Moulding shops that run small horizontal injection moulding machines need the sprue taken out of the open mould on every shot and dropped beside the machine. Done by hand, this costs an operator; a full robot costs too much for the job. We sell equipment to such shops from a catalogue and want a swing-arm sprue picker that stands on the fixed platen. It should be a middle-priced product.

A setter adjusts the picker by hand for each mould. For a mould change it must turn aside without tools and come back to the same place. It works indoors, about a million cycles a year. If air or mains fails while the arm is raised, the arm must not fall into the mould.

| Target or limit | Value |
|---|---|
| Yearly volume | 400 |
| Vertical stroke / kick along the machine | 650 mm / 150 mm |
| Swing / wrist turn | 90° / 90° |
| Payload | 0.5 kg |
| Sprue thickness; pull to free it | 5 to 9 mm; 30 N |
| Picking depth below platen top | 100 to 400 mm |
| Picking line ahead of platen edge | 100 to 330 mm |
| Raised jaws above platen top | at least 140 mm |
| Release point beside machine centre line | at least 500 mm |
| Time in the mould, full stroke | at most 2.5 s |
| Height above platen | at most 1,450 mm |
| Mass | at most 45 kg |
| Platen holes (given) | M10, two rows 150 mm apart, at 14, 64 and 94 mm behind the edge |
| Supplies (given) | 230 V; compressed air, 4 to 6 bar |
| Machine signals (given) | Euromap 67 |

**Design reasoning**

## What the brief loads

The pull's worst moment comes deep in the mould. The sprue can lie almost 1 m below any beam that also keeps the raised jaws 140 mm above the platen. A 30 N pull there tips the carriage with about 30 N m. A million cycles a year makes every reversing load a fatigue load.

## Getting the sprue to the side

| Choice | Option | At the brief's limits | Result |
|---|---|---|---|
| Swing | about a vertical column | column 114 mm behind the edge, jaws 100 mm ahead: the sprue lands 214 mm aside | misses 500 mm |
| | about a horizontal axis along the beam | 350 mm aside, plus the arm's stroke | chosen |
| Arm | two telescopic stages | about 325 mm lower, but a second rail and a belt | height not needed |
| | one stage | 1,307 mm high | chosen |
| Drive | servo axes | free positions, which change only with the mould | cost buys nothing |
| | air cylinders on hand-set stops | shop air is there | chosen |

The swing axis lies 535 mm above the platen and the beam 8 mm lower. That height is a stack: 160 mm under the jaws, 246 mm of gripper, wrist and plate, 47 mm for absorber and lock, and 74 mm of half carriage.

## Force on each axis, at 5 bar

| Axis | Bore / rod | Needed | Available |
|---|---|---|---|
| Vertical | 25 / 10 | about 5 kg, 49 N | 0.5 × π/4 × (25² − 10²) = 206 N up |
| Kick | 20 / 8 | 30 N, plus starting about 9 kg | 132 N back |
| Swing, arm run out | 40 / 16 | about 25 N m | 628 N × 82.4 mm = 52 N m |
| Wrist | 16 | 0.5 kg off its axis | (100.5 − 30 N seal drag) × 9 mm = 0.63 N m, so up to 129 mm off |
| Jaws | 20 | hold against 30 N | 157 N / 2 / tan 20° × 20/34 = 127 N a jaw, before friction and return spring |

## A swing angle that leaves the arm upright

The cylinder drives an anchor-shaped crank. The crank's slot is an arc of 286 mm radius about the cylinder's lower pivot. Moving the pin along it sets the swing from 49 to 90° and leaves the arm upright. The price is a short lever at the 90° setting: 33 mm at the start, or 628 N × 33 mm = 21 N m. An absorber 116 mm from the axis ends the return.

I allow 245 N m each way at the front bearing for an arm stopping at full reach, an estimate. On the 25 mm shaft seat that is 245,000 × 32 / (π × 25³) = 160 MPa, which the shoulder roughly doubles to 320 MPa. So the shaft is quenched and tempered 42CrMo4 with a 1 mm fillet. As turned it bears about 300 MPa each way (half of 900 MPa, × 0.75 for the surface, × 0.88 for size), so it isn't shown to last. The load must be worked out before release, and the seat thickened unless it comes out lower.

## Beam and carriage

Two 20 mm hardened shafts, 154 mm apart, guide the carriage. Extruded side members beside them are over four times as stiff as a shaft, so they carry the beam. A slider holds the kick cylinder and clamps to both shafts by levers. The cylinder's tail passes through a notch in the end plate, which saves beam length. The beam ends 750 mm ahead of the column's middle. At 636 mm, a sprue pulled away from the platen would get the full kick only up to 216 mm ahead of the edge, 114 mm short of the brief.

The far side has two ball bushings, 42 mm between centres. The 30 N pull puts 29.8 N m / 0.042 m = 710 N on each, if the single near bushing gives no help. Their rating of about 860 N is for 50 km, so under the pull they last 50 × (860 / 710)³ = 89 km. That covers a year only if the sprue resists over less than 89 mm of each kick. This length must be found before release, or the bushings spaced wider: they are the hardest-worked guides.

## Arm and drop lock

The size 15 rail travels with the arm through two blocks, 88 mm apart. It stiffens the arm and also carries the depth stop, which lands on an air cushion of 80 mm stroke. The main rod holds the arm plate through a sleeve with 1 mm of float all round, so only the rail guides.

A spring pushes a 12 mm pin under the raised arm plate, and air withdraws it only for a stroke. The raised plate is 17 mm above the pin. Free fall takes √(2 × 0.017 / 9.81) = 59 ms. At 120 mm/s the pin moves 7 of its 12 mm by then, which puts only 3 mm under the plate if the air fails just as a stroke begins. So the speed controller in the main cylinder's lower port has a pilot-operated check valve built in, and fits the same window in the carriage as a plain one. A tee at the lock feeds its pilot: at every stop the lock valve vents both, and the air under the piston is shut in.

## Turning aside

One ratchet lever draws down a king pin; slackened, the pedestal turns 90°. A sprung 8 mm index pin at 72 mm radius finds home again. A stopping arm's estimated 150 N m puts 2.1 kN on it, if the clamp's friction gives no help.

## Pieces at 400 a year

| Pieces | Material | Process |
|---|---|---|
| Foot | cast iron | sand cast, milled |
| Pedestal, yoke, crank | aluminium A356 | sand cast, milled |
| Swing shaft; pinion | 42CrMo4 | turned; hobbed |
| Guide shafts | hardened shaft steel | sawn, tapped |
| Arm, side members | 6063-T6 | extruded, drilled, engraved |
| Carriage, end plate, slider, kick stop, swing stop, wrist housing and caps, tool block and clamp | 6061-T6 | milled |
| Depth stop | 7075-T6 | milled |
| King pin, stop nut, spacers, washers, rod sleeve, wedge | C45 | turned |
| Swivel plate | S235 | turned |
| Rack piston | stainless 303 | turned, toothed |
| Jaws | C45 | milled, hardened at the nose |
| Arm plate, lock bracket, gib, lock ramp | S235 | laser cut, then drilled or spot-faced |
| Control box, valve tray and cover, chain brackets and guard, conduit bracket, cheeks, flag | DC01 | laser cut, bent where needed; control box and valve cover are too limp to tumble, so their edges are brushed by hand before bending |
| Jaw spring | spring steel | wound |
| Control board | FR4 | etched, populated |

Sand casting suits hollow pieces at this volume and asks for 1° of draft and machining stock. The arm uses about half a tonne of profile a year, enough for its own die. Cylinders, absorbers, rail, bearings, valves, regulator and the other electrics are bought.

## Tubes and wires

A 32 mm conduit arches from the valve box to the carriage. Wrist and gripper lines climb a drag chain and come down inside the arm. The check valve's pilot line crosses under the carriage from the lock. The kick cylinder's lines cross over its slider, so they enter the notch with it.

## Assembly and service

Build upward: foot, swivel, pedestal, shaft, swing cylinder and crank. Next come the yoke and guide shafts, then the kick stop, the carriage with its arm, the slider and the end plate. Gripper, lock and chain follow, then side members, valves and electrics. The valve cover comes off with six screws, the control box with four.

## Check

| Target | Verdict |
|---|---|
| Stroke, kick, swing, wrist | met: 650 mm, 150 mm, 90°, 90°; the wrist's start, with its piston flat on a cap, to be tested |
| Payload 0.5 kg | met on force, even at 4 bar: 165 N up for 49 N, 503 N × 82.4 mm = 41 N m of swing for 25 N m, and up to 92 mm off the wrist's axis; endurance to be tested |
| Sprue 5 to 9 mm, 30 N | jaws open 2 × (7 − 6.8 cos 12° + 34 sin 12°) = 14.8 mm at the vee; hold and bushing life to be tested |
| Depth 100 to 400 mm | met: down to 465 mm at the jaws' vee |
| Line 100 to 330 mm | partly missed: a sprue pulled away from the platen gets the full 150 mm kick at 81 to 330 mm, one pulled toward it at 231 to 480 mm. Nearer the platen the pull toward it must be shorter, only 100 − 81 = 19 mm at the 100 mm line; may it stay shorter below 231 mm? |
| Raised jaws 140 mm | met: 158 mm resting on the lock |
| Release 500 mm aside | met: 635 mm at the shallowest pick, with 90° of swing |
| Time 2.5 s | to be tested: 2 × 650/1,200 + 2 × 150/400 + 0.1 = 1.9 s before acceleration |
| Height 1,450 mm | met: 1,307 mm |
| Mass 45 kg | estimated at 36 to 40 kg; to be weighed |
| Platen holes | met: six slots, 11 × 16 mm |
| 230 V; 4 to 6 bar | mains met; the pressure switch trips at 3.2 bar, 0.8 bar below the weakest supply and 0.7 bar above the 2.5 bar that opens the lock; the dip during a stroke at 4 bar to be tested |
| Euromap 67 | signals on a 24-pole socket, and an adapter cable in the box for the standard's plug; to be tested |
| Turning aside | turns without tools; how closely it comes back is to be measured. Turned aside, a side member stands 13 mm past the platen edge, the lock's knob 25 mm, and a clamp lever up to 46 mm unless it is set inward: does a mould on its hoist clear them? |
| No fall when raised | lock and check valve fitted; the closing time of both and a landing of up to 3 kN on the lock's pin to be tested |
| Million cycles a year | not shown for the swing shaft and the far bushings; the rest to be tested |
| Middle price | not costed |

One trade-off remains. At 90° the raised arm's top sweeps 772 mm to the other side, and that space must stay free. A fence must enclose it and the release side and still let the beam turn aside. Machines differ, so the shop puts the fence up round its own, to a drawing in the manual. It stands at least 1,200 mm from the centre line on the release side, where the jaws reach 1,010 mm, and 1,100 mm on the other, where a beam turned aside reaches up to 970 mm. Its two-channel gate switch plugs into the adapter cable, in series with the machine's gate; until it is plugged in, the stop relays stay open and the picker can't start.

The model that follows doesn't have the fence, which is the shop's to put up, nor yet the adapter cable and the pendant that starts the picker. The release waits for the swing shaft's load, the length over which the sprue resists, and the buyer's answers on the pull toward the platen and on the room for a hoisted mould.

design.py (build123d, millimetres) builds the pieces and their assembly, and ends with product, the parts list, where each made piece names the folder of its shop programs. Its other words: bodies: what moves as one, the first standing still; joins: how the copies of a body hold; joints: a tree, each at 0 in the pose drawn; stops: copies that meet at the end of a range; loops: pins that close a linkage; couples: gears, screws, belts and cables; followers: pushed along until they touch; springs: their two ends; cables: drawn only; order: each copy with the way it comes from, and how far; show: about six seconds of the product at work; stands: false if it is held, hung or bolted down; mounted: what a wall, door or bench holds; edge: stands at a table's edge; part_of: the larger machine; yearly: how many are made in a year; spec: the ratings, loads, sizes and flows of such a product; drives: what moves each axis; tools: tool points with their payload. Part 1 of 5:

FILE: design.py
"""Pneumatic swing-arm sprue picker: 650 mm stroke, 150 mm kick, 90 degree swing and wrist."""

import math
from functools import cache
from itertools import accumulate
from typing import NamedTuple

from build123d import *


FRONT, REAR, NEAR, FAR, DOWN, UP = (-1, 0, 0), (1, 0, 0), (0, -1, 0), (0, 1, 0), (0, 0, -1), (0, 0, 1)
BOTH = (-1, 1)
DRAFT = 1
LEAN = math.tan(math.radians(DRAFT))
CAST_FILLET, CAST_EDGE = 4, 1
LEAD_IN = 0.5
PITCH = {3: 0.5, 4: 0.7, 5: 0.8, 6: 1, 8: 1.25, 10: 1.5, 12: 1.75, 16: 2}
CLIP_GROOVES = {24: (25.2, 1.3), 32: (33.7, 1.3), 52: (55, 2.15)}  # DIN 472, by bore
PRESS = 0.02  # of a jaw pin, or of a bearing (C3 clearance) in its N7 bore
PORT_D, PORT_PITCH, PORT_DEPTH = 9.7, 0.907, 5  # G1/8 to ISO 228

# Foot: six slots for M10 screws into the fixed platen, two of them fitted; heights count from its sole
FOOT_X, FOOT_HALF, FOOT_T, FOOT_CROWN, FOOT_R, PLATEN_SCREW = (-114, 58), 89, 13, 16, 20, 30
FOOT_SLOTS, FOOT_SLOT = [(x, 75 * s) for s in BOTH for x in (-100, -50, -20)], (16, 11)
FOOT_SEAT_Y = 63
NECK_X, NECK_HALF, NECK_WALL = (-58, 57), 52, 7
WINDOW_HALF, WINDOW_Z = 44, (22, 100)  # the neck is open at the rear for the lever
DECK_Z, DECK_UNDER, DECK_BOSS_Z, DECK_BOSS_D = 118, 106, 95, 62
FIXTURE_HOLES = [(33 * a, 27 * b) for a in BOTH for b in BOTH]  # in the deck

# Swivel
FLANGE_D, FOOT_FLANGE_T, PLATE_T, FLANGE_T, FLANGE_CROWN = 170, 11, 11, 12, 14.5
PILOT_D, PILOT_H = 80, 3
KING_D, KING_SEAT, KING_LIFT, KING_HEAD, KING_DOWEL_X = 44, 10, 1, (78, 6), -15
KING_LENGTH = KING_SEAT - KING_LIFT + PLATE_T + PILOT_H
FLANGE_SCREWS = [(26 * a, 69 * b) for b in BOTH for a in BOTH]
SWIVEL, STOP_R, STOP_GROOVE, STOP_NUT = 90, 72, (9, 6), (24, 8)
INDEX_AT, INDEX_D, INDEX_STROKE = (0, STOP_R), 12, 8  # at home the index pin stands in the other end of the stop groove
LEVER_ANGLE, LEVER_SWEEP, LEVER_LENGTH, LOCK_WASHER_T = -28, 66, 228, 3

# Pedestal, with heights from its underside
PEDESTAL_Z, SWING_Z = DECK_Z + PLATE_T, 535
HEAD_Z = SWING_Z - PEDESTAL_Z
COLUMN_X, COLUMN_HALF, COLUMN_R, COLUMN_WALL = (-59, 59), 52, 8, 8
HEAD_X, HEAD_R, HEAD_FACE_R = (-61, 88), 50, 38
HEAD_ROOM_X, HEAD_ROOM_R, CORE_PRINT_D, FLANGE_MOUTH = (-34, 62), 41, 44, 72
RIBS = [(-48, 67, 16), (0, 81, 30), (48, 67, 16)]  # x, reach, height
RIM_SPOT = (7, 1.5)
PAD_Y, PAD_R = 59.5, 5
PIVOT_Z, PIVOT_FACE, PIVOT_BOSS, PIVOT_WASHER = 160 - PEDESTAL_Z, 90, 28, (10.5, 20, 2)
PIVOT_BOSS_Z = PIVOT_Z - 6  # the middle of the oval boss, which runs down into the flange
CABLE_WAY_X, CABLE_WAY_Z, CABLE_HOLE_D = (-17, 17), 322 - PEDESTAL_Z, 25

# Swing shaft in two 6205 bearings
SHAFT_D, BEARING_D, BEARING_W, BEARING_X = 25, 52, 15, (-55, 68)
BEARING_CORNER = 1  # ISO 15; the shaft's shoulder takes the largest fillet that this clears
SHAFT_X, YOKE_SEAT_D, COLLAR, END_GAP = (-129, 142), 30, (44, 4), 1  # each end stops short of its washer
KEY_W, KEY_H, KEY_DEPTH = 8, 7, 4  # DIN 6885
YOKE_KEY, CRANK_KEY = (-99, 40), (130, 18)  # middle, length
SHAFT_WASHER = (38, 7)

# Crank: its slot is an arc about the swing cylinder's pivot, so the arm stays upright at every setting
CRANK_X, CRANK_HUB, CRANK_WEB, CRANK_LUG, CRANK_NECK, CRANK_BLEND = 131, (60, 24), 14, (40, 43), 52, 42
CRANK_DROP = HEAD_Z - PIVOT_Z
SLOT_R, SLOT_ANGLE, SLOT_W, SLOT_BAR, SLOT_SEAT = 286, 21, 12.2, 38, (31, 10)
CLAMP_Z, SLIT = 31, 2
PIN_ANGLE, PIN_ANGLE_FULL = 13, 5  # 66 and 90 degrees of swing
SWING_CYLINDER_X, SWING_TAIL, ROD_END = 100, 17, (30, 16, 50)  # rod end: eye, width, length
PIN_FOOT, PIN_FLATS, PIN_WASHER = (30, 4), 24, (13, 30, 6)

# Swing stop: the crank's far horn lands on its absorber while the piston still has some stroke left
HORN_ANGLE, SWING_RESERVE = 18, 1
STOP_LEVER = CRANK_DROP * math.sin(math.radians(HORN_ANGLE))
STOP_FOOT_T, STOP_FORK, STOP_POST, STOP_PCD, STOP_PITCH = 12, (48, 88), 26, 70, 72  # fork: inside, outside

# Kick beam
BEAM_Z, BEAM_H, BEAM_HALF, BEAM_SEAT = 527, 48, 127, 116
BEAM_DROP = BEAM_Z - SWING_Z
YOKE_X, YOKE_PLATE, YOKE_BLOCK, YOKE_BLOCK_Y = -66, 12, 54, 60
YOKE_RIB = (20, 44)  # carries the beam's moment from the blocks to the hub
YOKE_HUB, YOKE_RECESS = (76, 54, 71), (39, 7)  # root, tip, length
END_X, END_T, END_LIP, END_ROUND = -750, 19, 5, 2
NOTCH_R, NOTCH_Z, BELLY_R = 44, 22, 62
SIDE_LENGTH, SIDE_WALL, SIDE_FLANGE, SIDE_FACE, SIDE_BEVEL = YOKE_X - END_X - END_LIP, 3, 12, 22, 5
SIDE_SCREW_X, SIDE_SCREW_Z, SIDE_SCREW_SEAT = (-738, -112, -77), 17.5, 3.5
GUIDE_D, GUIDE_Y, GUIDE_X = 20, 77, (-737, -100)
TICK_PITCH, TICK_ANGLE, TICK_DEPTH = 10, 120, 0.3
SLIDER_X, CLAMP_T, CLAMP_H, SLIDER_HALF, CLAMP_LEVER_Y = -347, 24, 36, 106, 94
KICK_STOP_X = -149
RELIEF_W, SLIDER_RELIEF, KICK_STOP_RELIEF = 6, (GUIDE_Y, 42), (-GUIDE_Y, -60)  # slots that let the clamps close
RETURN_ABSORBER, KICK_ABSORBER, LOBE_R = (0, -28), (-50, -36), 13
ABSORBER_D, ABSORBER_LENGTH, ABSORBER_STROKE, ABSORBER_CAP = 14, 70, 15, 12
JOINT_LENGTH = 47

# Carriage, from the point where the arm crosses the beam
ARM_X = -219
CARRIAGE_H, CARRIAGE_HALF, CARRIAGE_X, SPINE_HALF = 148, 64, (-45, 36), 30
WING_X, BOSS_X, BOSS_D, ROD_BOSS = {-1: -16, 1: -22}, {-1: -16, 1: -56}, 44, (24, -51)
ARM_WAY, BLOCK_WAY = (26, -14), (18, -36)  # half width, floor
BUSH_D, BUSH_LENGTH, BUSH_COUNT, CLIP_X = 32, 42, {-1: 1, 1: 2}, 32  # LM20UU
BLOCK_Z, BLOCK_SIZE, BLOCK_GRID = 44, (19.5, 34, 57), 26  # size 15 low block
MAIN_AT, CUSHION_AT, RISE_ABSORBER, MAIN_SHELF, CUSHION_FLOOR = (-3, 44), (0, -41), (25, 49), 8, 6
NOSE_NUT, THROTTLE_WINDOW = (27, 7), (18, 8)  # window: width, length between centres
BRACKET_SCREW_X, BRACKET_SCREW_Z, CUSHION_SCREW_Z = (-7, 15), 63, -50
CONDUIT_AT, CONDUIT_D, CONDUIT_SCREWS = (-12, 95), 32, [(25, 36), (25, 54)]

# Arm, with heights from its lower end
ARM_Z, ARM_LENGTH, ARM_T, ARM_W = 406, 886, 24, 48
RISE = 15
ARM_WALL, ARM_RIB, ARM_PORT_Y = 3, (10, 7), 18.5
RAIL_W, RAIL_H, RAIL_WAIST, RAIL_LAND, RAIL_Z, RAIL_PITCH = 15, 12.5, 11, 4, (10, 870), 60
RAIL_SCREW_Z, RAIL_SEAT = range(20, ARM_LENGTH, RAIL_PITCH), 5.3
RAIL_FACE = -ARM_T / 2 - RAIL_H
ARM_TICKS, SIDE_TICKS = range(174, ARM_LENGTH - 5, TICK_PITCH), range(60, 615, TICK_PITCH)
TUBE_WAY_Y, TUBE_WAY_Z, TUBE_WAY = -5, (45, 615), (48, 18)
DEPTH_STOP_Z, DEPTH_STOP_X, DEPTH_STOP_W, DEPTH_STOP_H, STRIKER_T, DEPTH_SCREW_Z = 680, (-38, -17), 44, 38, 8, 11
GIB_T, GIB_SEAT, END_PIN_AT = 4, 1, (11, 871)
ARM_PLATE_X, ARM_PLATE_Y, ARM_PLATE_T = (-19, 36), (-49, 56), 10
ROD_END_PLAY = 0.6  # leaves the thickest stock plate free between the washers
ROD_SLEEVE, ROD_FLOAT, ROD_WASHER, ROD_THREAD = (14, ARM_PLATE_T + ROD_END_PLAY), 1, (10.5, 20, 2), 28
FLAG_X, FLAG_W, FLAG_SCREW = 26, 18, (5, 10)
RAMP_T, RAMP_SIZE, RAMP_ANGLE, RAMP_SCREW = 10, (24.8, 22), 21, 18
LOCK_AT, LOCK_SIZE, LOCK_GRID, LOCK_STROKE, UP_SWITCH_AT = (9, -139), (34, 42), 24, 12, (29, -109)
UP_SWITCH_W, UP_SWITCH_SCREWS = 16, (-36, -15)
LOCK_BRACKET_T, LOCK_PIN_D, LOCK_PIN_REACH = 10, 12, 23  # reach: beyond the bracket

# Drag chain
LINK_PITCH, LINK_W, LINK_H, LINK_BEND = 33, 38, 20, 36
CHAIN_AT, RISING_LINKS, FALLING_LINKS, FIXED_LINKS = (39, -117, 192), 14, 2, 4
CHAIN_FOOT_SCREWS, CHAIN_HEAD_SCREWS, CHAIN_END_T = (10, -40), (10, 26), 3.5
TONGUE, TIE_T, CHAIN_TIE = (8, 2, 10), 1.2, (14, 17)  # a tie holds the tubes to a tongue at each end of the chain
BUNDLE_D, BUNDLE = 13, [(-32, -75, 41), (-7, -82, 52), (19, -89, 67), (32, -99, 86)]  # the tubes on their way up to the chain
DROP = [(-26, 82, 49), (-46, 58, 42), (-59, 37, 12), (-67, 20, -11)]  # and down from the conduit
SHELF_Z, GUARD_SIZE = 117, (46, 24, 180)
BRACKET_Z, BRACKET_REACH, BRACKET_SCREWS = (603, 663, 727), 59, [(9, 680), (9, 716)]

# Wrist: a rack piston turns the pinion
WRIST_X, WRIST_BOX, WRIST_POST = 9, ((-20, 26), (-33, 33), (-19, 19)), (9, 16)
WRIST_Z = ARM_Z - ARM_PLATE_T - WRIST_POST[1] - WRIST_BOX[2][1]
WRIST_SCREWS = [(x, 28.5 * s) for x in (-14, 20) for s in BOTH]
CAP_T, CAP_SCREWS, GREASE_X = 5, [(x, 13.5 * s) for x in (-14.5, 20.5) for s in BOTH], -10
MODULE, TEETH, FACE_W, BACKLASH, PRESSURE_ANGLE = 1, 18, 12, 0.08, 20
RACK_D, RACK_LINE, RACK_FLAT, RACK_GROOVE = 16, 5, 34, (13.3, 2, 3)  # groove: root, width, from the end
RACK_X, RACK_STROKE = MODULE * TEETH / 2 + RACK_LINE, math.pi * MODULE * TEETH / 4
RACK_LENGTH = 2 * WRIST_BOX[1][1] - RACK_STROKE
RACK_GAPS = [WRIST_BOX[1][1] + k * math.pi * MODULE for k in range(-7, 3)]
PINION_D, WRIST_BEARING_D, WRIST_BEARING_W, PINION_END, PINION_FLAT = 12, 24, 6, -34, (4.5, 14)
TOOL_SIZE, TOOL_H, TOOL_GRID, TOOL_SPLIT, TOOL_SCREW = 30, 21, 21, -4, (10, -6.5)
TOOL_SLOT, TOOL_SLOT_Z = (14, 4, 3), -17.5  # length, width, depth

# Gripper, with heights from the jaw pins
GRIP_Z, GRIP_BODY, GRIP_BODY_Z, GRIP_STROKE, GRIP_PORT_Z = 204, (28, 30), (39, 116), 12, 106
CHEEK_T, CHEEK_Z, CHEEK_SCREW = 2.5, (-8, 52), (9, 46)
CHEEK_OIL_HOLES = [(0, 10), *((11 * s, z) for s in BOTH for z in (19, 33))]
JAW_PIN_D, JAW_PIN_Y, JAW_W, JAW_TAIL_W, JAW_LENGTH, JAW_FACE, JAW_OPEN = 4, 7, 27.6, 14, 44, -6.8, 12
JAW_NOSE, JAW_NOSE_R, JAW_SHOULDER = (4, 20), 4, 8
SPRUE_Z, VEE_DEPTH, SERRATIONS, SERRATION_DEPTH = -34, 2, (-42, -40, -38, -30, -28, -26), 0.8
CROSS_CUTS, CROSS_DEPTH = [2.5 * (k + 0.5) for k in range(-5, 5)], 1.1
SPRING_Z, SPRING_FLOOR, SPRING_D, SPRING_WIRE, SPRING_FREE, SPRING_COILS = -12, 2, 6, 0.6, 27, 9
WEDGE_ANGLE, WEDGE_Z, WEDGE_STUD = 20, (8, 24, 27), (5, 8)

# Sheet metal
THIN, SHEET, STOUT, PLATE = 1.5, 2, 2.5, 3
CLINCH_D = 5.4  # shank of an M4 self-clinching nut
BOX_AT, BOX_W, BOX_H, BOX_DEPTH, BOX_R, BOX_SCREW = (3, 345), 106, 276, 51, 8, (41, 147)
ROCKER_AT, FAN_AT, LAMP_AT, BUZZER_AT, BUZZER_EAR, FAN_GRID = (-15, 108), (-14, 66), (31, 66), (29, 110), (11, -16), 40
GRILLE = [(0, 26), (9, 15), (0, 42), (13.5, 23), (0, 42), (9, 15), (0, 26)]  # offset and length of the slots, row by row
GRILLE_PITCH, GRILLE_SLOT = 7.5, 3.5
INLET_DEPTH, INLET_Z = 29, -114  # in the rear wall, where its plug is clear of the swing cylinder at every lean
BOARD_SIZE, BOARD_T, BOARD_AT, BOARD_GRID, SPACER_H = (86, 130), 1.6, (0, 62), (76, 120), 6
SENSORS = ["swing in", "swing out", "kick", "grip", "pressure", "arm up"]
PLUGS = {  # on the board
    "supply": (22, -57), "pendant": (-20, -46), "valves": (0, -46), "machine": (26, -46), "panel": (20, 57),
    **{name: (-37, 11 * n - 28) for n, name in enumerate(SENSORS)},
}
SUPPLY_SIZE, SUPPLY_AT, SUPPLY_EAR, EARTH_AT = (51, 78, 28), (-21, -87), 43, (26, -128)
BOX_EARTH_AT, EARTH_WASHER, LUG_T = (14, 16), (4.3, 8, 0.5), 0.8  # on the box's floor; both earth points are left bare of paint
TRAY_W, TRAY_Z, TRAY_DEPTH, TRAY_SIDE, COVER_DEPTH = 104, (300, 572), 118, 38, 96
COVER_SCREW_Y, COVER_SCREW_Z, TRAY_SCREWS = 82, (312, 375, 497), [(40 * s, z) for z in (318, 490) for s in BOTH]
REGULATOR_AT, HOOD_AT, HOOD_EAR, AIR_INLET_AT, TUBE_EXIT_AT = (-27, 100), (24, 100), 27, (-27, 140), (26, 140)
DRAIN_AT, DRAIN_D, SIGHT_SLOT, SIGHT_AT = (0, 156), 14, (44, 10), (-37, 488)  # the filter drains through the floor, and shows in the cover
SOCKET_AT, SOCKET_D = {"pendant": (-22, 100), "machine": (20, 100)}, {"pendant": 20, "machine": 28}  # in the floor, outside the swing
MANIFOLD_SIZE, MANIFOLD_Z, MANIFOLD_SCREWS = (94, 22, 72), 388, [(41 * a, 30 * b) for a in BOTH for b in BOTH]
VALVE_TUBE = {"grip": 4, "lock": 4, "wrist": 6, "kick": 4, "vertical": 8, "swing": 6}
VALVE_SIZE, VALVE_PITCH, VALVE_COIL, VALVE_PORT, VALVE_SCREW = (14, 27, 50), 15, 34, 8, (3.5, 20)
VALVE_X = {name: VALVE_PITCH * (n - (len(VALVE_TUBE) - 1) / 2) for n, name in enumerate(VALVE_TUBE)}
DUMP_X, DUMP_PORT, VALVE_PLUG_X, VALVE_PLUG_SIZE = 22, (13.2, 1.337), -6, (30, 14, 30)  # port: G1/4 to ISO 228


class Barrel(NamedTuple):
    """A round-line air cylinder with G1/8 ports."""

    bore: float
    stroke: float
    length: float  # between the caps' shoulders
    tube_d: float
    cap_d: float
    cap: float
    port: float  # from each shoulder
    rod_d: float
    rod_out: float  # beyond the front shoulder, retracted


SWING_BARREL = Barrel(40, 125, 191, 42, 46, 24, 12, 16, 49)
KICK_BARREL = Barrel(20, 150, 220, 24, 28, 22, 9, 8, 40)
MAIN_BARREL = Barrel(25, 650, 720, 28, 30, 22, 11, 10, 59)
CUSHION_BARREL = Barrel(20, 80, 136, 22, 24, 22, 7, 8, 10)
NOSE_D, NOSE_LENGTH, BUMPER = 22, 16, (18, 22)


# ---------------------------------------------------------------- Features that many pieces share

ON, UNDER = (Align.CENTER, Align.CENTER, Align.MIN), (Align.CENTER, Align.CENTER, Align.MAX)


def aim(at, z=UP, x=None):
    """The place at a point whose z (and x) point the given ways."""
    return Location(Plane(at, x_dir=x or (FAR if abs(z[0]) > 0.9 else REAR), z_dir=z))


def grid(width, height, at=(0, 0)):
    return [(at[0] + a * width / 2, at[1] + b * height / 2) for a in BOTH for b in BOTH]


def block(x, y, z, mode=Mode.ADD):
    """A box between limits, in the piece being built."""
    with Locations([tuple(sum(span) / 2 for span in (x, y, z))]):
        Box(*(abs(b - a) for a, b in (x, y, z)), mode=mode)


def patch(x, y, radius=0, mode=Mode.ADD):
    """A rectangle between limits, in the sketch being drawn."""
    size = abs(x[1] - x[0]), abs(y[1] - y[0])
    with Locations((sum(x) / 2, sum(y) / 2)):
        RectangleRounded(*size, radius, mode=mode) if radius else Rectangle(*size, mode=mode)


def figure(*points, mode=Mode.ADD):
    """A polygon through its corners, in the sketch being drawn."""
    area = sum(a[0] * b[1] - a[1] * b[0] for a, b in zip(points, points[1:] + points[:1]))
    Polygon(*(points if area > 0 else points[::-1]), align=None, mode=mode)


def discs(points, d, mode=Mode.SUBTRACT):
    with Locations(*points):
        Circle(d / 2, mode=mode)


def round_off(sketch, radius, *near):
    """Rounds the corners of a sketch that lie nearest to the points."""
    fillet([sketch.vertices().sort_by_distance((*p, 0))[0] for p in near], radius)


def peg(d, length, at=(0, 0, 0), way=UP, mode=Mode.ADD):
    """A cylinder that starts at a point and runs one way."""
    with Locations(aim(at, way)):
        Cylinder(d / 2, length, align=ON, mode=mode)


def hexagon(flats, z0, z1, mode=Mode.ADD):
    with BuildSketch(Plane.XY.offset(z0)) as outline:
        RegularPolygon(flats / 2, 6, major_radius=False)
    extrude(outline.sketch, z1 - z0, mode=mode)


def stepped(steps, start=0, edge=LEAD_IN):
    """The (r, z) outline of a shaft of (diameter, length) steps, with every outer corner chamfered."""
    points, sizes = [], [0, *(d for d, _ in steps), 0]
    for (d, length), z, before, after in zip(steps, accumulate((s[1] for s in steps), initial=start), sizes, sizes[2:]):
        r, top = d / 2, z + length
        points += [(r - edge, z), (r, z + edge)] if d - before > 2 * edge else [(r, z)]
        points += [(r, top - edge), (r - edge, top)] if d - after > 2 * edge else [(r, top)]
    return points


def spin(outline, at=Location()):
    """Revolves an (r, z) outline about the z axis of a place."""
    with BuildSketch(Plane(at * Plane.XZ.location)) as half:
        figure((0, outline[0][1]), *outline, (0, outline[-1][1]))
    revolve(half.sketch, Axis(at))


class Holes(NamedTuple):
    """Like holes in one face."""

    out: tuple  # the way their mouths look
    at: list
    d: float
    depth: float
    kind: str = "drill"  # drill, flat (a flat floor), sink (only that), tap, ream or bore (both with a lead-in)
    blind: bool = False
    fine: float = 0  # pitch, if not coarse
    seat: tuple = (0, 0)  # counterbore
    sink: float = 0  # countersink

    @property
    def pitch(self):
        return self.fine or PITCH[self.d]

    @property
    def mouth(self):
        return self.sink or (self.d + 2 * LEAD_IN if self.kind in ("ream", "bore") else 0)

    def places(self, lift=0):
        """Where screws sit: on the counterbore's floor, or a thickness above the mouth."""
        return [aim(p, self.out) * Pos(0, 0, lift - self.seat[1]) for p in self.at]


def drill(table):
    """Cuts a table of holes in the piece being built."""
    for h in table.values():
        with Locations(*(aim(p, h.out) for p in h.at)):
            Cylinder(h.d / 2, h.depth, align=UNDER, mode=Mode.SUBTRACT)
            if h.kind == "tap" and h.blind:
                Cylinder((h.d - h.pitch) / 2, h.depth + 2 * h.pitch, align=UNDER, mode=Mode.SUBTRACT)
            if h.seat[0]:
                Cylinder(h.seat[0] / 2, h.seat[1], align=UNDER, mode=Mode.SUBTRACT)
            if h.mouth:
                Cone(h.d / 2 - LEAD_IN, h.mouth / 2, (h.mouth - h.d) / 2 + LEAD_IN, align=UNDER, mode=Mode.SUBTRACT)


def clip_grooves(bore, places):
    with Locations(*places):
        Cylinder(CLIP_GROOVES[bore][0] / 2, CLIP_GROOVES[bore][1], align=ON, mode=Mode.SUBTRACT)


class Flap(NamedTuple):
    """A face bent square from an edge of its parent, and drawn beside it. The parent lies left of the edge."""

    start: tuple
    end: tuple
    way: int  # 1 up, -1 down
    radius: float
    face: Sketch
    flaps: tuple = ()


class Sheet(NamedTuple):
    thickness: float
    face: Sketch
    flaps: tuple = ()


def folded(sheet):
    """The sheet-metal piece: its base face, and each flap on its bend."""
    t = sheet.thickness
    with BuildPart() as piece:
        extrude(sheet.face, t, dir=UP)
        for flap in sheet.flaps:
            a, b = Vector(*flap.start), Vector(*flap.end)
            hinge = Axis(a + (0, 0, t + flap.radius if flap.way > 0 else -flap.radius), (a - b) * flap.way)
            revolve(Face(Wire.make_polygon([a, b, b + (0, 0, t), a + (0, 0, t)])), hinge, 90)
            add(folded(Sheet(t, flap.face, flap.flaps)).rotate(hinge, 90))
    return piece.part


def drafted_plan(x, half, radius=0):
    """The plan of a casting that is parted at y = 0: its ends lean in toward both sides."""
    lean = half * LEAN
    with BuildSketch() as plan:
        figure((x[0], 0), (x[0] + lean, -half), (x[1] - lean, -half), (x[1], 0), (x[1] - lean, half), (x[0] + lean, half))
        if radius:
            fillet([v for v in plan.vertices() if abs(v.Y) > 1], radius)
    return plan.sketch


def slab(plan, low, high, drafted):
    """A level wall of a casting that is parted at y = 0; drafted: whether its underside and its top lean."""
    reach = plan.bounding_box().diagonal
    under, over = (reach * LEAN * d for d in drafted)
    with BuildPart() as wall:
        extrude(Pos(0, 0, low - 1) * plan, high - low + 2, dir=UP)
        with BuildSketch(Plane.YZ):
            figure((0, low), (reach, low + under), (reach, high - over), (0, high), (-reach, high - over), (-reach, low + under))
        extrude(amount=reach, both=True, mode=Mode.INTERSECT)
    return wall.part


def eased(wall, side):
    """A level wall, centred on z, with its rim rounded on the side that stays as cast."""
    with BuildPart() as piece:
        add(wall)
        split(bisect_by=Plane.XZ)
        face = piece.faces().sort_by(Axis((0, 0, 0), side))[-1]
        fillet([e for e in face.edges() if abs(e.center().Y) > 1], CAST_EDGE)
        add(piece.part.rotate(Axis.Z, 180))
    return piece.part


def flange_plan():
    with BuildSketch() as plan:
        Circle(FLANGE_D / 2)
    return plan.sketch


def root_edges(piece, x, half, z):
    """The edges at about that height where an upright of that plan meets a level wall."""
    return [e for e in piece.edges() if all(abs(v.Z - z) < 2 and x[0] - 1 < v.X < x[1] + 1 and abs(v.Y) < half + 1 for v in e.vertices())]


def tick_length(index, short, long):
    return short if index % 5 else long


# ---------------------------------------------------------------- Foot and swivel

FOOT_HOLES = {
    "king pin seat": Holes(UP, [(0, 0, DECK_Z)], KING_D, KING_SEAT, "bore", True),
    "lock screw": Holes(UP, [(0, 0, DECK_Z - KING_SEAT)], 17, DECK_Z - KING_SEAT - DECK_BOSS_Z),
    "dowel": Holes(UP, [(KING_DOWEL_X, 0, DECK_Z - KING_SEAT)], 6, 8, "ream", True),
    "fixture": Holes(UP, [(*p, DECK_Z) for p in FIXTURE_HOLES], 7, DECK_Z - DECK_UNDER),
    "washer seat": Holes(DOWN, [(0, 0, DECK_BOSS_Z - 2)], 32, 2, "flat", True),
}


def foot_body(stock=0):
    """The outside of the foot; stock lies on its sole and deck."""
    with BuildPart() as body:
        add(eased(slab(drafted_plan((FOOT_X[0], -FOOT_X[0]), FOOT_HALF), -stock, FOOT_CROWN, (stock > 0, True)), UP))
        extrude(Pos(0, 0, FOOT_T / 2) * drafted_plan(NECK_X, NECK_HALF, FOOT_R), DECK_Z - FOOT_T, dir=UP)
        fillet(root_edges(body, NECK_X, NECK_HALF, FOOT_CROWN), CAST_FILLET)
        extrude(drafted_plan(FOOT_X, FOOT_HALF, FOOT_R), DECK_Z, both=True, mode=Mode.INTERSECT)
        add(eased(slab(flange_plan(), DECK_Z - FOOT_FLANGE_T, DECK_Z + stock, (True, stock > 0)), DOWN))
        fillet(root_edges(body, NECK_X, NECK_HALF, DECK_Z - FOOT_FLANGE_T), CAST_FILLET)
    return body.part


def foot_room(prints=10):
    """The cored hollow of the neck, open below and at the rear."""
    with BuildPart() as room:
        block((NECK_X[0] + NECK_WALL, NECK_X[1] - NECK_WALL), (NECK_WALL - NECK_HALF, NECK_HALF - NECK_WALL), (-prints, DECK_UNDER))
        fillet(room.edges().filter_by(Axis.Z), FOOT_R - NECK_WALL)
        fillet(room.edges().group_by(Axis.Z)[-1], CAST_FILLET)
        with BuildSketch(Plane.YZ):
            patch((-WINDOW_HALF, WINDOW_HALF), WINDOW_Z, CAST_FILLET)
        extrude(amount=FLANGE_D / 2 + prints)
        with Locations((0, 0, DECK_BOSS_Z - 2)):
            Cone(DECK_BOSS_D / 2 - 6, DECK_BOSS_D / 2 + 6, DECK_UNDER - DECK_BOSS_Z + 2, align=ON, mode=Mode.SUBTRACT)
    return room.part


def stop_groove():
    """The quarter circle in which the stop screw runs."""
    spare = math.degrees((STOP_GROOVE[0] - 8) / 2 / STOP_R)
    with BuildLine() as path:
        CenterArc((0, 0), STOP_R, 180 - SWIVEL + spare, SWIVEL - 2 * spare)
    return path.edge()


def make_foot():
    with BuildPart() as foot:
        add(foot_body())
        add(foot_room(), mode=Mode.SUBTRACT)
        for s in BOTH:  # flat seats for the screw heads
            block(FOOT_X, (s * FOOT_SEAT_Y, s * FOOT_HALF), (FOOT_T, FOOT_CROWN), Mode.SUBTRACT)
        with BuildSketch(), Locations(*FOOT_SLOTS):
            SlotOverall(*FOOT_SLOT, rotation=90)
        extrude(amount=FOOT_T, mode=Mode.SUBTRACT)
        with BuildSketch(Plane.XY.offset(DECK_Z)):
            SlotArc(stop_groove(), STOP_GROOVE[0])
        extrude(amount=-STOP_GROOVE[1], mode=Mode.SUBTRACT)
        drill(FOOT_HOLES)
    return foot.part


SWIVEL_PLATE_OUTLINE = stepped([(FLANGE_D, PLATE_T), (PILOT_D - 0.1, PILOT_H)])
SWIVEL_PLATE_HOLES = {
    "king pin": Holes(UP, [(0, 0, PLATE_T + PILOT_H)], KING_D, PLATE_T + PILOT_H, "bore"),
    "flange screws": Holes(UP, [(x, y, PLATE_T) for x, y in FLANGE_SCREWS], 10, PLATE_T, "tap"),
    "stop screw": Holes(UP, [(-STOP_R, 0, PLATE_T)], 8, PLATE_T, "tap"),
    "index": Holes(UP, [(*INDEX_AT, PLATE_T)], INDEX_D, PLATE_T, "tap"),
}


def make_swivel_plate():
    with BuildPart() as plate:
        spin(SWIVEL_PLATE_OUTLINE)
        drill(SWIVEL_PLATE_HOLES)
    return plate.part


KING_PIN_OUTLINE = stepped([(KING_D - 0.06, KING_LENGTH), KING_HEAD])
KING_PIN_HOLES = {
    "lock screw": Holes(DOWN, [(0, 0, 0)], 16, KING_LENGTH + KING_HEAD[1], "tap"),
    "dowel": Holes(DOWN, [(KING_DOWEL_X, 0, 0)], 6.2, 9, blind=True),
}


def make_king_pin():
    """The lock screw draws its head down on the swivel plate; slack, it is captive under the pedestal."""
    with BuildPart() as pin:
        spin(KING_PIN_OUTLINE)
        drill(KING_PIN_HOLES)
    return pin.part


STOP_NUT_OUTLINE = stepped([STOP_NUT])
STOP_NUT_HOLES = {
    "thread": Holes(UP, [(0, 0, STOP_NUT[1])], 8, STOP_NUT[1], "tap"),
    "pin spanner": Holes(UP, [(0, 8 * s, STOP_NUT[1]) for s in BOTH], 3, STOP_NUT[1]),
}


def make_stop_nut():
    with BuildPart() as nut:
        spin(STOP_NUT_OUTLINE)
        drill(STOP_NUT_HOLES)
    return nut.part


# ---------------------------------------------------------------- Pedestal and swing


def behind_box(points):
    """Points of the control box's face, carried back to the pedestal's wall."""
    return [(BOX_AT[0] + x, -COLUMN_HALF, BOX_AT[1] + z - PEDESTAL_Z) for x, z in points]


def stop_screws(places, start=0):
    return [tuple(Vector(STOP_PCD / 2, 0).rotate(Axis.Z, start + k * STOP_PITCH))[:2] for k in places]


SWING_CLIPS = [aim((BEARING_X[0] + BEARING_W, 0, HEAD_Z), REAR), aim((BEARING_X[1], 0, HEAD_Z), FRONT)]
PEDESTAL_HOLES = {
    "pilot": Holes(DOWN, [(0, 0, 0)], PILOT_D, PILOT_H + KING_HEAD[1] + 0.5, "bore", True),
    "flange screws": Holes(DOWN, [(x, y, 0) for x, y in FLANGE_SCREWS], 11, FLANGE_T),
    "stop screw": Holes(DOWN, [(-STOP_R, 0, 0)], 9, FLANGE_T),
    "index": Holes(DOWN, [(*INDEX_AT, 0)], INDEX_D + 0.5, FLANGE_T),
    "rim spot": Holes(NEAR, [(0, -FLANGE_D / 2, FLANGE_T / 2)], *RIM_SPOT, "flat", True),
    "front wall": Holes(FRONT, [(HEAD_X[0], 0, HEAD_Z)], BEARING_D - 2 * LEAD_IN, HEAD_ROOM_X[0] - HEAD_X[0], "flat", sink=BEARING_D + 2 * LEAD_IN),
    "both bearings": Holes(REAR, [(HEAD_X[1], 0, HEAD_Z)], BEARING_D - PRESS, HEAD_X[1] - HEAD_X[0], "bore"),
    "cylinder pivot": Holes(REAR, [(PIVOT_FACE, 0, PIVOT_Z)], 10, 20, "tap", True),
    # The stop turns by two holes when the beam is to swing to the other side
    "swing stop": Holes(REAR, [(HEAD_X[1], y, HEAD_Z + z) for y, z in stop_screws(range(360 // STOP_PITCH), -HORN_ANGLE)], 8, 16, "tap", True),
    "box screws": Holes(NEAR, behind_box(grid(2 * BOX_SCREW[0], 2 * BOX_SCREW[1])), 5, COLUMN_WALL + 2, "tap", True),
    "board spacers": Holes(NEAR, behind_box(grid(*BOARD_GRID, BOARD_AT)), 3, COLUMN_WALL, "tap"),
    "supply screws": Holes(NEAR, behind_box((SUPPLY_AT[0] - 18 * s, SUPPLY_AT[1] + SUPPLY_EAR * s) for s in BOTH), 3, COLUMN_WALL, "tap"),
    "earth screw": Holes(NEAR, behind_box([EARTH_AT]), 4, COLUMN_WALL, "tap"),
    "near cable ways": Holes(NEAR, [(x, -COLUMN_HALF, CABLE_WAY_Z) for x in CABLE_WAY_X], CABLE_HOLE_D, COLUMN_WALL),
    "tray screws": Holes(FAR, [(x, COLUMN_HALF, z - PEDESTAL_Z) for x, z in TRAY_SCREWS], 5, COLUMN_WALL, "tap"),
    "far cable ways": Holes(FAR, [(x, COLUMN_HALF, CABLE_WAY_Z) for x in CABLE_WAY_X], CABLE_HOLE_D, COLUMN_WALL),
    "manifold screws": Holes(FAR, [(x, COLUMN_HALF, MANIFOLD_Z + z - PEDESTAL_Z) for x, z in MANIFOLD_SCREWS], 4, COLUMN_WALL, "tap"),
}
# Flat seats on the flange for the screw heads, the stop nut and the index: the side they are cut from, place along it, width
FLANGE_PADS = [*((NEAR if y < 0 else FAR, (x, math.copysign(PAD_Y, y)), 18) for x, y in FLANGE_SCREWS), (FRONT, (-PAD_Y, 0), 25), (FAR, (0, PAD_Y), 16)]


def pedestal_body(stock=0):
    """The outside of column, head and flange; stock lies under the flange and on the faces of the head and the pivot boss."""
    with BuildPart() as body:
        with BuildSketch(Plane.YZ):
            patch((-COLUMN_HALF, COLUMN_HALF), (FLANGE_T / 2, HEAD_Z))
            discs([(0, HEAD_Z)], 2 * COLUMN_HALF, Mode.ADD)
        extrude(amount=FLANGE_D / 2, both=True)
        extrude(drafted_plan(COLUMN_X, FLANGE_D / 2), SWING_Z, dir=UP, mode=Mode.INTERSECT)
        fillet([e for e in body.edges() if abs(e.center().X) > COLUMN_HALF and abs(e.center().Y) > 1 and e.center().Z > FLANGE_T], COLUMN_R)
        add(eased(slab(flange_plan(), -stock, FLANGE_CROWN, (stock > 0, True)), UP))
        fillet(root_edges(body, COLUMN_X, COLUMN_HALF, FLANGE_CROWN), CAST_FILLET)
        for x, reach, height in RIBS:
            for s in BOTH if x else [1]:  # the index stands in the middle of the far side
                with BuildSketch(Plane.XZ.offset(s * (COLUMN_HALF - 2))):
                    patch((x - 4, x + 4), (FLANGE_T - 5, FLANGE_T + height))
                with BuildSketch(Plane.XZ.offset(s * reach)):
                    patch((x - 3, x + 3), (FLANGE_T - 4, FLANGE_T - 1))
                loft()
        front, rear = HEAD_X
        with BuildSketch(Plane.XY.offset(HEAD_Z)) as head:
            crown = LEAD_IN * 2 * bool(stock)
            figure((front - stock - crown, 0), (rear + stock + crown, 0), (rear + stock, HEAD_FACE_R - stock), *[(rear, HEAD_FACE_R)] * bool(stock), (rear - 3, HEAD_R),
                   (0, HEAD_R), (front + 6, HEAD_FACE_R + 6), *[(front, HEAD_FACE_R)] * bool(stock), (front - stock, HEAD_FACE_R - stock))
            round_off(head, COLUMN_R, (rear - 3, HEAD_R))
        revolve(axis=Axis((0, 0, HEAD_Z), REAR))
        with BuildSketch(Plane.YZ), Locations((0, PIVOT_BOSS_Z)):
            SlotCenterToCenter(2 * (PIVOT_Z - PIVOT_BOSS_Z), PIVOT_BOSS, rotation=90)
        boss = extrude(amount=PIVOT_FACE + stock, mode=Mode.PRIVATE)
        add(boss & extrude(drafted_plan((0, PIVOT_FACE + stock), PIVOT_BOSS), HEAD_Z, dir=UP, mode=Mode.PRIVATE) if stock else boss)
    return body.part


def pedestal_room(prints=10):
    """The cored hollow of column and head, with its openings below and at both bearings."""
    half = COLUMN_HALF - COLUMN_WALL
    with BuildPart() as room:
        block((COLUMN_X[0] + COLUMN_WALL, COLUMN_X[1] - COLUMN_WALL), (-half, half), (FLANGE_T, HEAD_Z - BEARING_D / 2 - COLUMN_WALL))
        fillet(room.edges(), CAST_FILLET)
        spin(stepped([(2 * HEAD_ROOM_R, HEAD_ROOM_X[1] - HEAD_ROOM_X[0])], HEAD_ROOM_X[0], CAST_FILLET), aim((0, 0, HEAD_Z), REAR))
        with BuildSketch(Plane.XY.offset(HEAD_Z)):
            patch((HEAD_ROOM_X[0] + 1, COLUMN_X[1] - COLUMN_WALL - 1), (1 - half, half - 1), CAST_FILLET)
        extrude(amount=-HEAD_R)
        peg(CORE_PRINT_D, HEAD_X[1] - HEAD_X[0] + 2 * prints, (HEAD_X[0] - prints, 0, HEAD_Z), REAR)
        peg(FLANGE_MOUTH, FLANGE_T + prints, (0, 0, -prints))
    return room.part


def make_pedestal():
    with BuildPart() as pedestal:
        add(pedestal_body())
        add(pedestal_room(), mode=Mode.SUBTRACT)
        for side, at, width in FLANGE_PADS:
            with BuildSketch(Plane(aim((*at, FLANGE_T + PAD_R), side))):
                SlotCenterToCenter(width, 2 * PAD_R)
            extrude(amount=FLANGE_D / 2 - PAD_Y + 1, mode=Mode.SUBTRACT)
        drill(PEDESTAL_HOLES)
        clip_grooves(BEARING_D, SWING_CLIPS)
    return pedestal.part


# The front bearing is pressed on (k5), and the front screw draws the yoke against the collar. The rear bearing and the crank slide on;
# the rear screw takes up the end play with 1 N m, and the crank's clamp screw then keeps that setting.
SWING_SHAFT_OUTLINE = stepped(
    [
        (YOKE_SEAT_D - 0.03, YOKE_X - SHAFT_X[0]),
        COLLAR,
        (32, BEARING_X[0] - YOKE_X - COLLAR[1]),
        (SHAFT_D + 0.01, BEARING_W),
        (SHAFT_D - 0.02, SHAFT_X[1] - BEARING_X[0] - BEARING_W),
    ],
    SHAFT_X[0],
)
SWING_SHAFT_HOLES = {
    "front screw": Holes(DOWN, [(0, 0, SHAFT_X[0])], 10, 22, "tap", True),
    "rear screw": Holes(UP, [(0, 0, SHAFT_X[1])], 10, 22, "tap", True),
}
KEYSEATS = [(YOKE_SEAT_D, *YOKE_KEY), (SHAFT_D, *CRANK_KEY)]


def make_swing_shaft():
    with BuildPart() as shaft:
        spin(SWING_SHAFT_OUTLINE)
        shoulder = shaft.faces().filter_by(Plane.XY).sort_by_distance((0, SHAFT_D / 2, BEARING_X[0]))[0]
        fillet(shoulder.inner_wires().edges(), BEARING_CORNER)
        for d, middle, length in KEYSEATS:
            with BuildSketch(Plane.XZ.offset(d / 2 - KEY_DEPTH)), Locations((0, middle)):
                SlotOverall(length, KEY_W, rotation=90)
            extrude(amount=KEY_H, mode=Mode.SUBTRACT)
        drill(SWING_SHAFT_HOLES)
    return shaft.part


SPACER_LENGTH = CRANK_X - CRANK_HUB[1] / 2 - BEARING_X[1] - BEARING_W
SHAFT_SPACER_OUTLINE = stepped([(32, 4), (42, SPACER_LENGTH - 4)])
SHAFT_SPACER_HOLES = {"bore": Holes(DOWN, [(0, 0, 0)], SHAFT_D + 0.1, SPACER_LENGTH, "bore")}


def make_shaft_spacer():
    with BuildPart() as spacer:
        spin(SHAFT_SPACER_OUTLINE)
        drill(SHAFT_SPACER_HOLES)
    return spacer.part


SHAFT_WASHER_OUTLINE = stepped([SHAFT_WASHER])
SHAFT_WASHER_HOLES = {"screw": Holes(UP, [(0, 0, SHAFT_WASHER[1])], 11, SHAFT_WASHER[1], sink=22.4)}


def make_shaft_washer():
    with BuildPart() as washer:
        spin(SHAFT_WASHER_OUTLINE)
        drill(SHAFT_WASHER_HOLES)
    return washer.part


CRANK_HOLES = {
    "shaft": Holes(FRONT, [(-CRANK_HUB[1] / 2, 0, 0)], SHAFT_D, CRANK_HUB[1], "bore"),
    "clamp screw": Holes(NEAR, [(0, -CRANK_HUB[0] / 2, CLAMP_Z)], 9, CRANK_HUB[0] / 2, "flat", True, seat=(14, 18)),
    "clamp thread": Holes(NEAR, [(0, 0, CLAMP_Z)], 8, CRANK_LUG[0] / 2 + 1, "tap"),
}


def crank_slot():
    with BuildLine() as path:
        CenterArc((0, -CRANK_DROP), SLOT_R, 90 - SLOT_ANGLE, 2 * SLOT_ANGLE)
    return path.edge()


def crank_body(stock=0):
    """The anchor-shaped casting, parted through its web; stock lies on both ends of the hub."""
    with BuildPart() as body:
        with BuildSketch(Plane.YZ) as web:
            SlotArc(crank_slot(), SLOT_BAR)
            patch((-CRANK_NECK / 2, CRANK_NECK / 2), (SLOT_R - CRANK_DROP, 0))
            round_off(web, CRANK_BLEND, *((s * CRANK_NECK / 2, SLOT_R + SLOT_BAR / 2 - CRANK_DROP) for s in BOTH))
        extrude(amount=CRANK_WEB / 2, taper=DRAFT)
        fillet(body.edges().group_by(Axis.X)[-1], 2.5)
        with BuildSketch(Plane.YZ) as hub:
            Circle(CRANK_HUB[0] / 2)
            patch((-CRANK_LUG[0] / 2, CRANK_LUG[0] / 2), (0, CRANK_LUG[1]))
            fillet([v for v in hub.vertices() if v.Y > 1], CAST_FILLET)
        extrude(amount=CRANK_HUB[1] / 2 + stock, taper=DRAFT)
        fillet(body.edges().sort_by_distance((CRANK_WEB / 2, 0, -CRANK_HUB[0] / 2))[0], 2)
        mirror(about=Plane.YZ)
    return body.part


def keyway_reach(d):
    """How far a hub's keyway reaches from the axis."""
    return d / 2 + KEY_H - KEY_DEPTH + 0.3


def make_crank():
    across = (-CRANK_HUB[1], CRANK_HUB[1])
    with BuildPart() as crank:
        add(crank_body())
        with BuildSketch(Plane.YZ):
            SlotArc(crank_slot(), SLOT_W)
        extrude(amount=CRANK_WEB, both=True, mode=Mode.SUBTRACT)
        for s in BOTH:
            with BuildSketch(Plane.YZ.offset(s * SLOT_SEAT[1] / 2)):
                SlotArc(crank_slot(), SLOT_SEAT[0])
            extrude(amount=s * CRANK_WEB, mode=Mode.SUBTRACT)
        drill(CRANK_HOLES)
        block(across, (-SLIT / 2, SLIT / 2), (0, CRANK_LUG[1] + 1), Mode.SUBTRACT)
        block(across, (-KEY_W / 2, KEY_W / 2), (-keyway_reach(SHAFT_D), 0), Mode.SUBTRACT)
    return crank.part


PIN_SPACER_LENGTH = CRANK_X - SLOT_SEAT[1] / 2 - SWING_CYLINDER_X - ROD_END[1] / 2
PIN_SPACER_OUTLINE = stepped([(16, 5), (PIN_FOOT[0], PIN_SPACER_LENGTH - 5)])
PIN_SPACER_HOLES = {"pin": Holes(DOWN, [(0, 0, 0)], 12, PIN_SPACER_LENGTH, "tap")}


def make_pin_spacer():
    """Locked on the crank pin against the ball; a spanner holds its flats while the nut is drawn to 35 N m."""
    with BuildPart() as spacer:
        spin(PIN_SPACER_OUTLINE)
        for s in BOTH:
            block((-PIN_FLATS, PIN_FLATS), (s * PIN_FLATS / 2, s * PIN_FLATS), (0, PIN_SPACER_LENGTH - PIN_FOOT[1]), Mode.SUBTRACT)
        drill(PIN_SPACER_HOLES)
    return spacer.part


STOP_POST_H = CRANK_X - HEAD_X[1] + STOP_POST / 2
SWING_STOP_HOLES = {
    "screws": Holes(UP, [(*p, STOP_FOOT_T) for p in stop_screws((-1, 0, 1))], 8.5, STOP_FOOT_T),
    "absorber": Holes(FAR, [(STOP_LEVER, STOP_POST / 2, CRANK_X - HEAD_X[1])], ABSORBER_D, STOP_POST, "tap", fine=1.5),
}


def make_swing_stop():
    """Screwed to the rear of the head; its absorber is the upright stop, and is set by its thread."""
    inside, outside = STOP_FORK
    with BuildPart() as stop:
        with BuildSketch() as foot:
            upper = [(0, outside / 2), (inside / 2, outside / 2), (STOP_LEVER + STOP_POST / 2 + 2, STOP_POST / 2 + 2)]
            figure(*upper, *((x, -y) for x, y in upper[::-1]))
            Circle(inside / 2, mode=Mode.SUBTRACT)
            fillet(foot.vertices(), 4)
        extrude(amount=STOP_FOOT_T)
        with BuildSketch(), Locations((STOP_LEVER, 0)):
            RectangleRounded(STOP_POST, STOP_POST, 2)
        extrude(amount=STOP_POST_H)
        drill(SWING_STOP_HOLES)
    return stop.part


# ---------------------------------------------------------------- Kick beam


def side_taps(origin, along, z=0):
    """The tapped holes for both side members in a piece that starts at x = origin."""
    return {
        f"{name} side screws": Holes(out, [(x - origin, out[1] * BEAM_SEAT, z + s * SIDE_SCREW_Z) for x in along for s in BOTH], 5, 14, "tap", True)
        for name, out in (("near", NEAR), ("far", FAR))
    }


YOKE_HOLES = {
    "shaft": Holes(REAR, [(0, 0, 0)], YOKE_SEAT_D, YOKE_HUB[2], "bore"),
    "guide screws": Holes(REAR, [(0, s * GUIDE_Y, BEAM_DROP) for s in BOTH], 11, YOKE_X - GUIDE_X[1], seat=(18, 14)),
    "washer recess": Holes(FRONT, [(-YOKE_HUB[2], 0, 0)], *YOKE_RECESS, "flat", True),
    "guide seats": Holes(FRONT, [(-YOKE_BLOCK, s * GUIDE_Y, BEAM_DROP) for s in BOTH], GUIDE_D, GUIDE_X[1] - YOKE_X + YOKE_BLOCK, "bore", True),
    **side_taps(YOKE_X, SIDE_SCREW_X[1:], BEAM_DROP),
}


def yoke_body(stock=0):
    """The casting at the beam's root, parted behind its back; stock lies on the back, and both ends are cast long."""
    half, height = BEAM_SEAT + 3, (BEAM_DROP - BEAM_H / 2, BEAM_DROP + BEAM_H / 2)
    with BuildSketch(Plane.YZ) as back:
        patch((-half, half), height, 2)
    with BuildPart() as body:
        extrude(back.sketch, -YOKE_BLOCK, taper=DRAFT)
        with BuildSketch() as bay:
            figure(*((x, s * y) for s in BOTH for x, y in ((-YOKE_PLATE, YOKE_BLOCK_Y - 4), (-YOKE_BLOCK - 1, YOKE_BLOCK_Y))[::s]))
            fillet(bay.vertices().group_by(Axis.X)[-1], 2 * CAST_FILLET)
        extrude(amount=BEAM_H, both=True, mode=Mode.SUBTRACT)
        with Locations(aim((0, 0, 0), FRONT)):
            Cone(YOKE_HUB[0] / 2, YOKE_HUB[1] / 2, YOKE_HUB[2], align=ON)
        with BuildSketch(Plane.YZ):
            patch((-GUIDE_Y, GUIDE_Y), (-YOKE_RIB[0] / 2, YOKE_RIB[0] / 2))
        extrude(amount=-YOKE_RIB[1], taper=2 * DRAFT)
        fillet(body.edges(Select.NEW), CAST_FILLET)
        fillet(body.edges().group_by(Axis.X)[0], 2)
        if stock:
            with BuildSketch(Plane.YZ.offset(stock)):
                patch((-half - stock * LEAN, half + stock * LEAN), (height[0] - stock * LEAN, height[1] + stock * LEAN), 2 + stock * LEAN)
            extrude(amount=-stock, taper=DRAFT)
            with Locations(aim((0, 0, 0), REAR)):
                Cone(YOKE_HUB[0] / 2, YOKE_HUB[0] / 2 + LEAD_IN, stock, align=ON)
    return body.part


def make_yoke():
    with BuildPart() as yoke:
        add(yoke_body())
        Box(4 * YOKE_HUB[2], 2 * BEAM_SEAT, 2 * YOKE_HUB[0], mode=Mode.INTERSECT)
        drill(YOKE_HOLES)
        block((-YOKE_HUB[2], 0), (-KEY_W / 2, KEY_W / 2), (-keyway_reach(YOKE_SEAT_D), 0), Mode.SUBTRACT)
    return yoke.part


GUIDE_LENGTH = GUIDE_X[1] - GUIDE_X[0]
GUIDE_SHAFT_OUTLINE = stepped([(GUIDE_D, GUIDE_LENGTH)])
GUIDE_SHAFT_HOLES = {
    "front screw": Holes(DOWN, [(0, 0, 0)], 10, 20, "tap", True),
    "rear screw": Holes(UP, [(0, 0, GUIDE_LENGTH)], 10, 20, "tap", True),
}


def make_guide_shaft():
    """Hardened, chromed shafting, 20 g6 as sold."""
    with BuildPart() as shaft:
        spin(GUIDE_SHAFT_OUTLINE)
        drill(GUIDE_SHAFT_HOLES)
    return shaft.part


END_PLATE_HOLES = {
    "guide seats": Holes(REAR, [(END_T, s * GUIDE_Y, 0) for s in BOTH], GUIDE_D, END_X + END_T - GUIDE_X[0], "bore", True),
    "guide screws": Holes(FRONT, [(0, s * GUIDE_Y, 0) for s in BOTH], 11, GUIDE_X[0] - END_X, sink=22.4),
    **side_taps(END_X, SIDE_SCREW_X[:1]),
}

def make_end_plate():
    """The notch lets the kick cylinder's tail pass."""
    with BuildPart() as plate:
        with BuildSketch(Plane.YZ) as outline:
            discs([(0, NOTCH_Z)], 2 * BELLY_R, Mode.ADD)
            patch((-BEAM_HALF, BEAM_HALF), (0, 2 * BELLY_R), mode=Mode.SUBTRACT)
            RectangleRounded(2 * BEAM_HALF, BEAM_H, 6)
            discs([(0, NOTCH_Z)], 2 * NOTCH_R)
            fillet([v for v in outline.vertices() if abs(v.Y - BEAM_H / 2) < 0.1 and abs(v.X) < GUIDE_Y], 6)
            fillet([v for v in outline.vertices() if abs(v.Y + BEAM_H / 2) < 0.1 and abs(v.X) < GUIDE_Y], 12)
        extrude(amount=END_T)
        fillet(plate.edges().group_by(Axis.X)[0], END_ROUND)
        for s in BOTH:
            block((END_LIP, END_T), (s * BEAM_SEAT, s * BEAM_HALF), (-BEAM_H, BEAM_H), Mode.SUBTRACT)
        drill(END_PLATE_HOLES)
    return plate.part


SIDE_T = BEAM_HALF - BEAM_SEAT
SIDE_NOTCHES = [(0, END_T - END_LIP + 1), (SIDE_LENGTH - YOKE_BLOCK - 1, SIDE_LENGTH)]
SIDE_MEMBER_HOLES = {
    "screws": Holes(NEAR, [(x - END_X - END_LIP, -SIDE_T, s * SIDE_SCREW_Z) for x in SIDE_SCREW_X for s in BOTH], 5.5, SIDE_T, seat=(9.5, SIDE_T - SIDE_SCREW_SEAT)),
}
SIDE_SCALE = [((x, SIDE_FLANGE - 2, BEAM_H / 2), (x, SIDE_FLANGE - 2 - tick_length(i, 7, 12), BEAM_H / 2)) for i, x in enumerate(SIDE_TICKS)]


def side_section():
    """A bevelled channel."""
    top = BEAM_H / 2
    with BuildSketch() as section:
        upper = [(-SIDE_T, SIDE_FACE / 2), (SIDE_BEVEL - SIDE_T, top), (SIDE_FLANGE, top), (SIDE_FLANGE, top - SIDE_WALL), (0, top - SIDE_WALL),
                 (0, SIDE_FACE / 2 + 1), (SIDE_WALL + 1 - SIDE_T, SIDE_FACE / 2 - 3)]
        figure(*upper, *((y, -z) for y, z in upper[::-1]))
        fillet(section.vertices(), 0.8)
    return section.sketch


@cache
def tick_groove(length):
    """The vee that a pointed cutter leaves along x."""
    half = TICK_DEPTH * math.tan(math.radians(TICK_ANGLE / 2))
    with BuildPart() as groove:
        with BuildSketch(Plane.YZ):
            figure((-half, 0), (half, 0), (0, -TICK_DEPTH))
        extrude(amount=length)
        for x, s in ((0, 1), (length, -1)):
            with BuildSketch(Plane.YZ.offset(x)):
                figure((0, 0), (s * half, 0), (0, -TICK_DEPTH))
            revolve(axis=Axis((x, 0, 0), UP), revolution_arc=180)
    return groove.part


def engrave(ticks, out):
    """Cuts the ticks of a scale, each from one point to another, in the face that looks that way."""
    add([aim(a, out, tuple(Vector(b) - a)) * tick_groove(math.dist(a, b)) for a, b in ticks], mode=Mode.SUBTRACT)


def make_side_member():
    with BuildPart() as side:
        extrude(Plane.YZ * side_section(), SIDE_LENGTH, dir=REAR)
        for notch in SIDE_NOTCHES:
            block(notch, (0, SIDE_FLANGE), (-BEAM_H, BEAM_H), Mode.SUBTRACT)
        drill(SIDE_MEMBER_HOLES)
        engrave(SIDE_SCALE, UP)
    return side.part


def clamp_holes(*sides):
    """A clamp lever's screw crosses the slit outside the shaft on each of those sides."""
    return {
        "lever screw": Holes(UP, [(CLAMP_T / 2, s * CLAMP_LEVER_Y, CLAMP_H / 2) for s in sides], 9, CLAMP_H / 2, "flat", True),
        "lever thread": Holes(UP, [(CLAMP_T / 2, s * CLAMP_LEVER_Y, 0) for s in sides], 8, CLAMP_H / 2, "tap"),
    }


def clamp_relief(span):
    SlotCenterPoint((sum(span) / 2, 0), (span[1], 0), RELIEF_W, mode=Mode.SUBTRACT)


KICK_SLIDER_HOLES = {
    "guides": Holes(FRONT, [(0, s * GUIDE_Y, 0) for s in BOTH], GUIDE_D + 0.05, CLAMP_T, "bore"),
    "cylinder": Holes(FRONT, [(0, 0, 0)], NOSE_D, CLAMP_T, "tap", fine=1.5),
    "absorber": Holes(FRONT, [(0, *RETURN_ABSORBER)], ABSORBER_D, CLAMP_T, "tap", fine=1.5),
    **clamp_holes(1, -1),
}
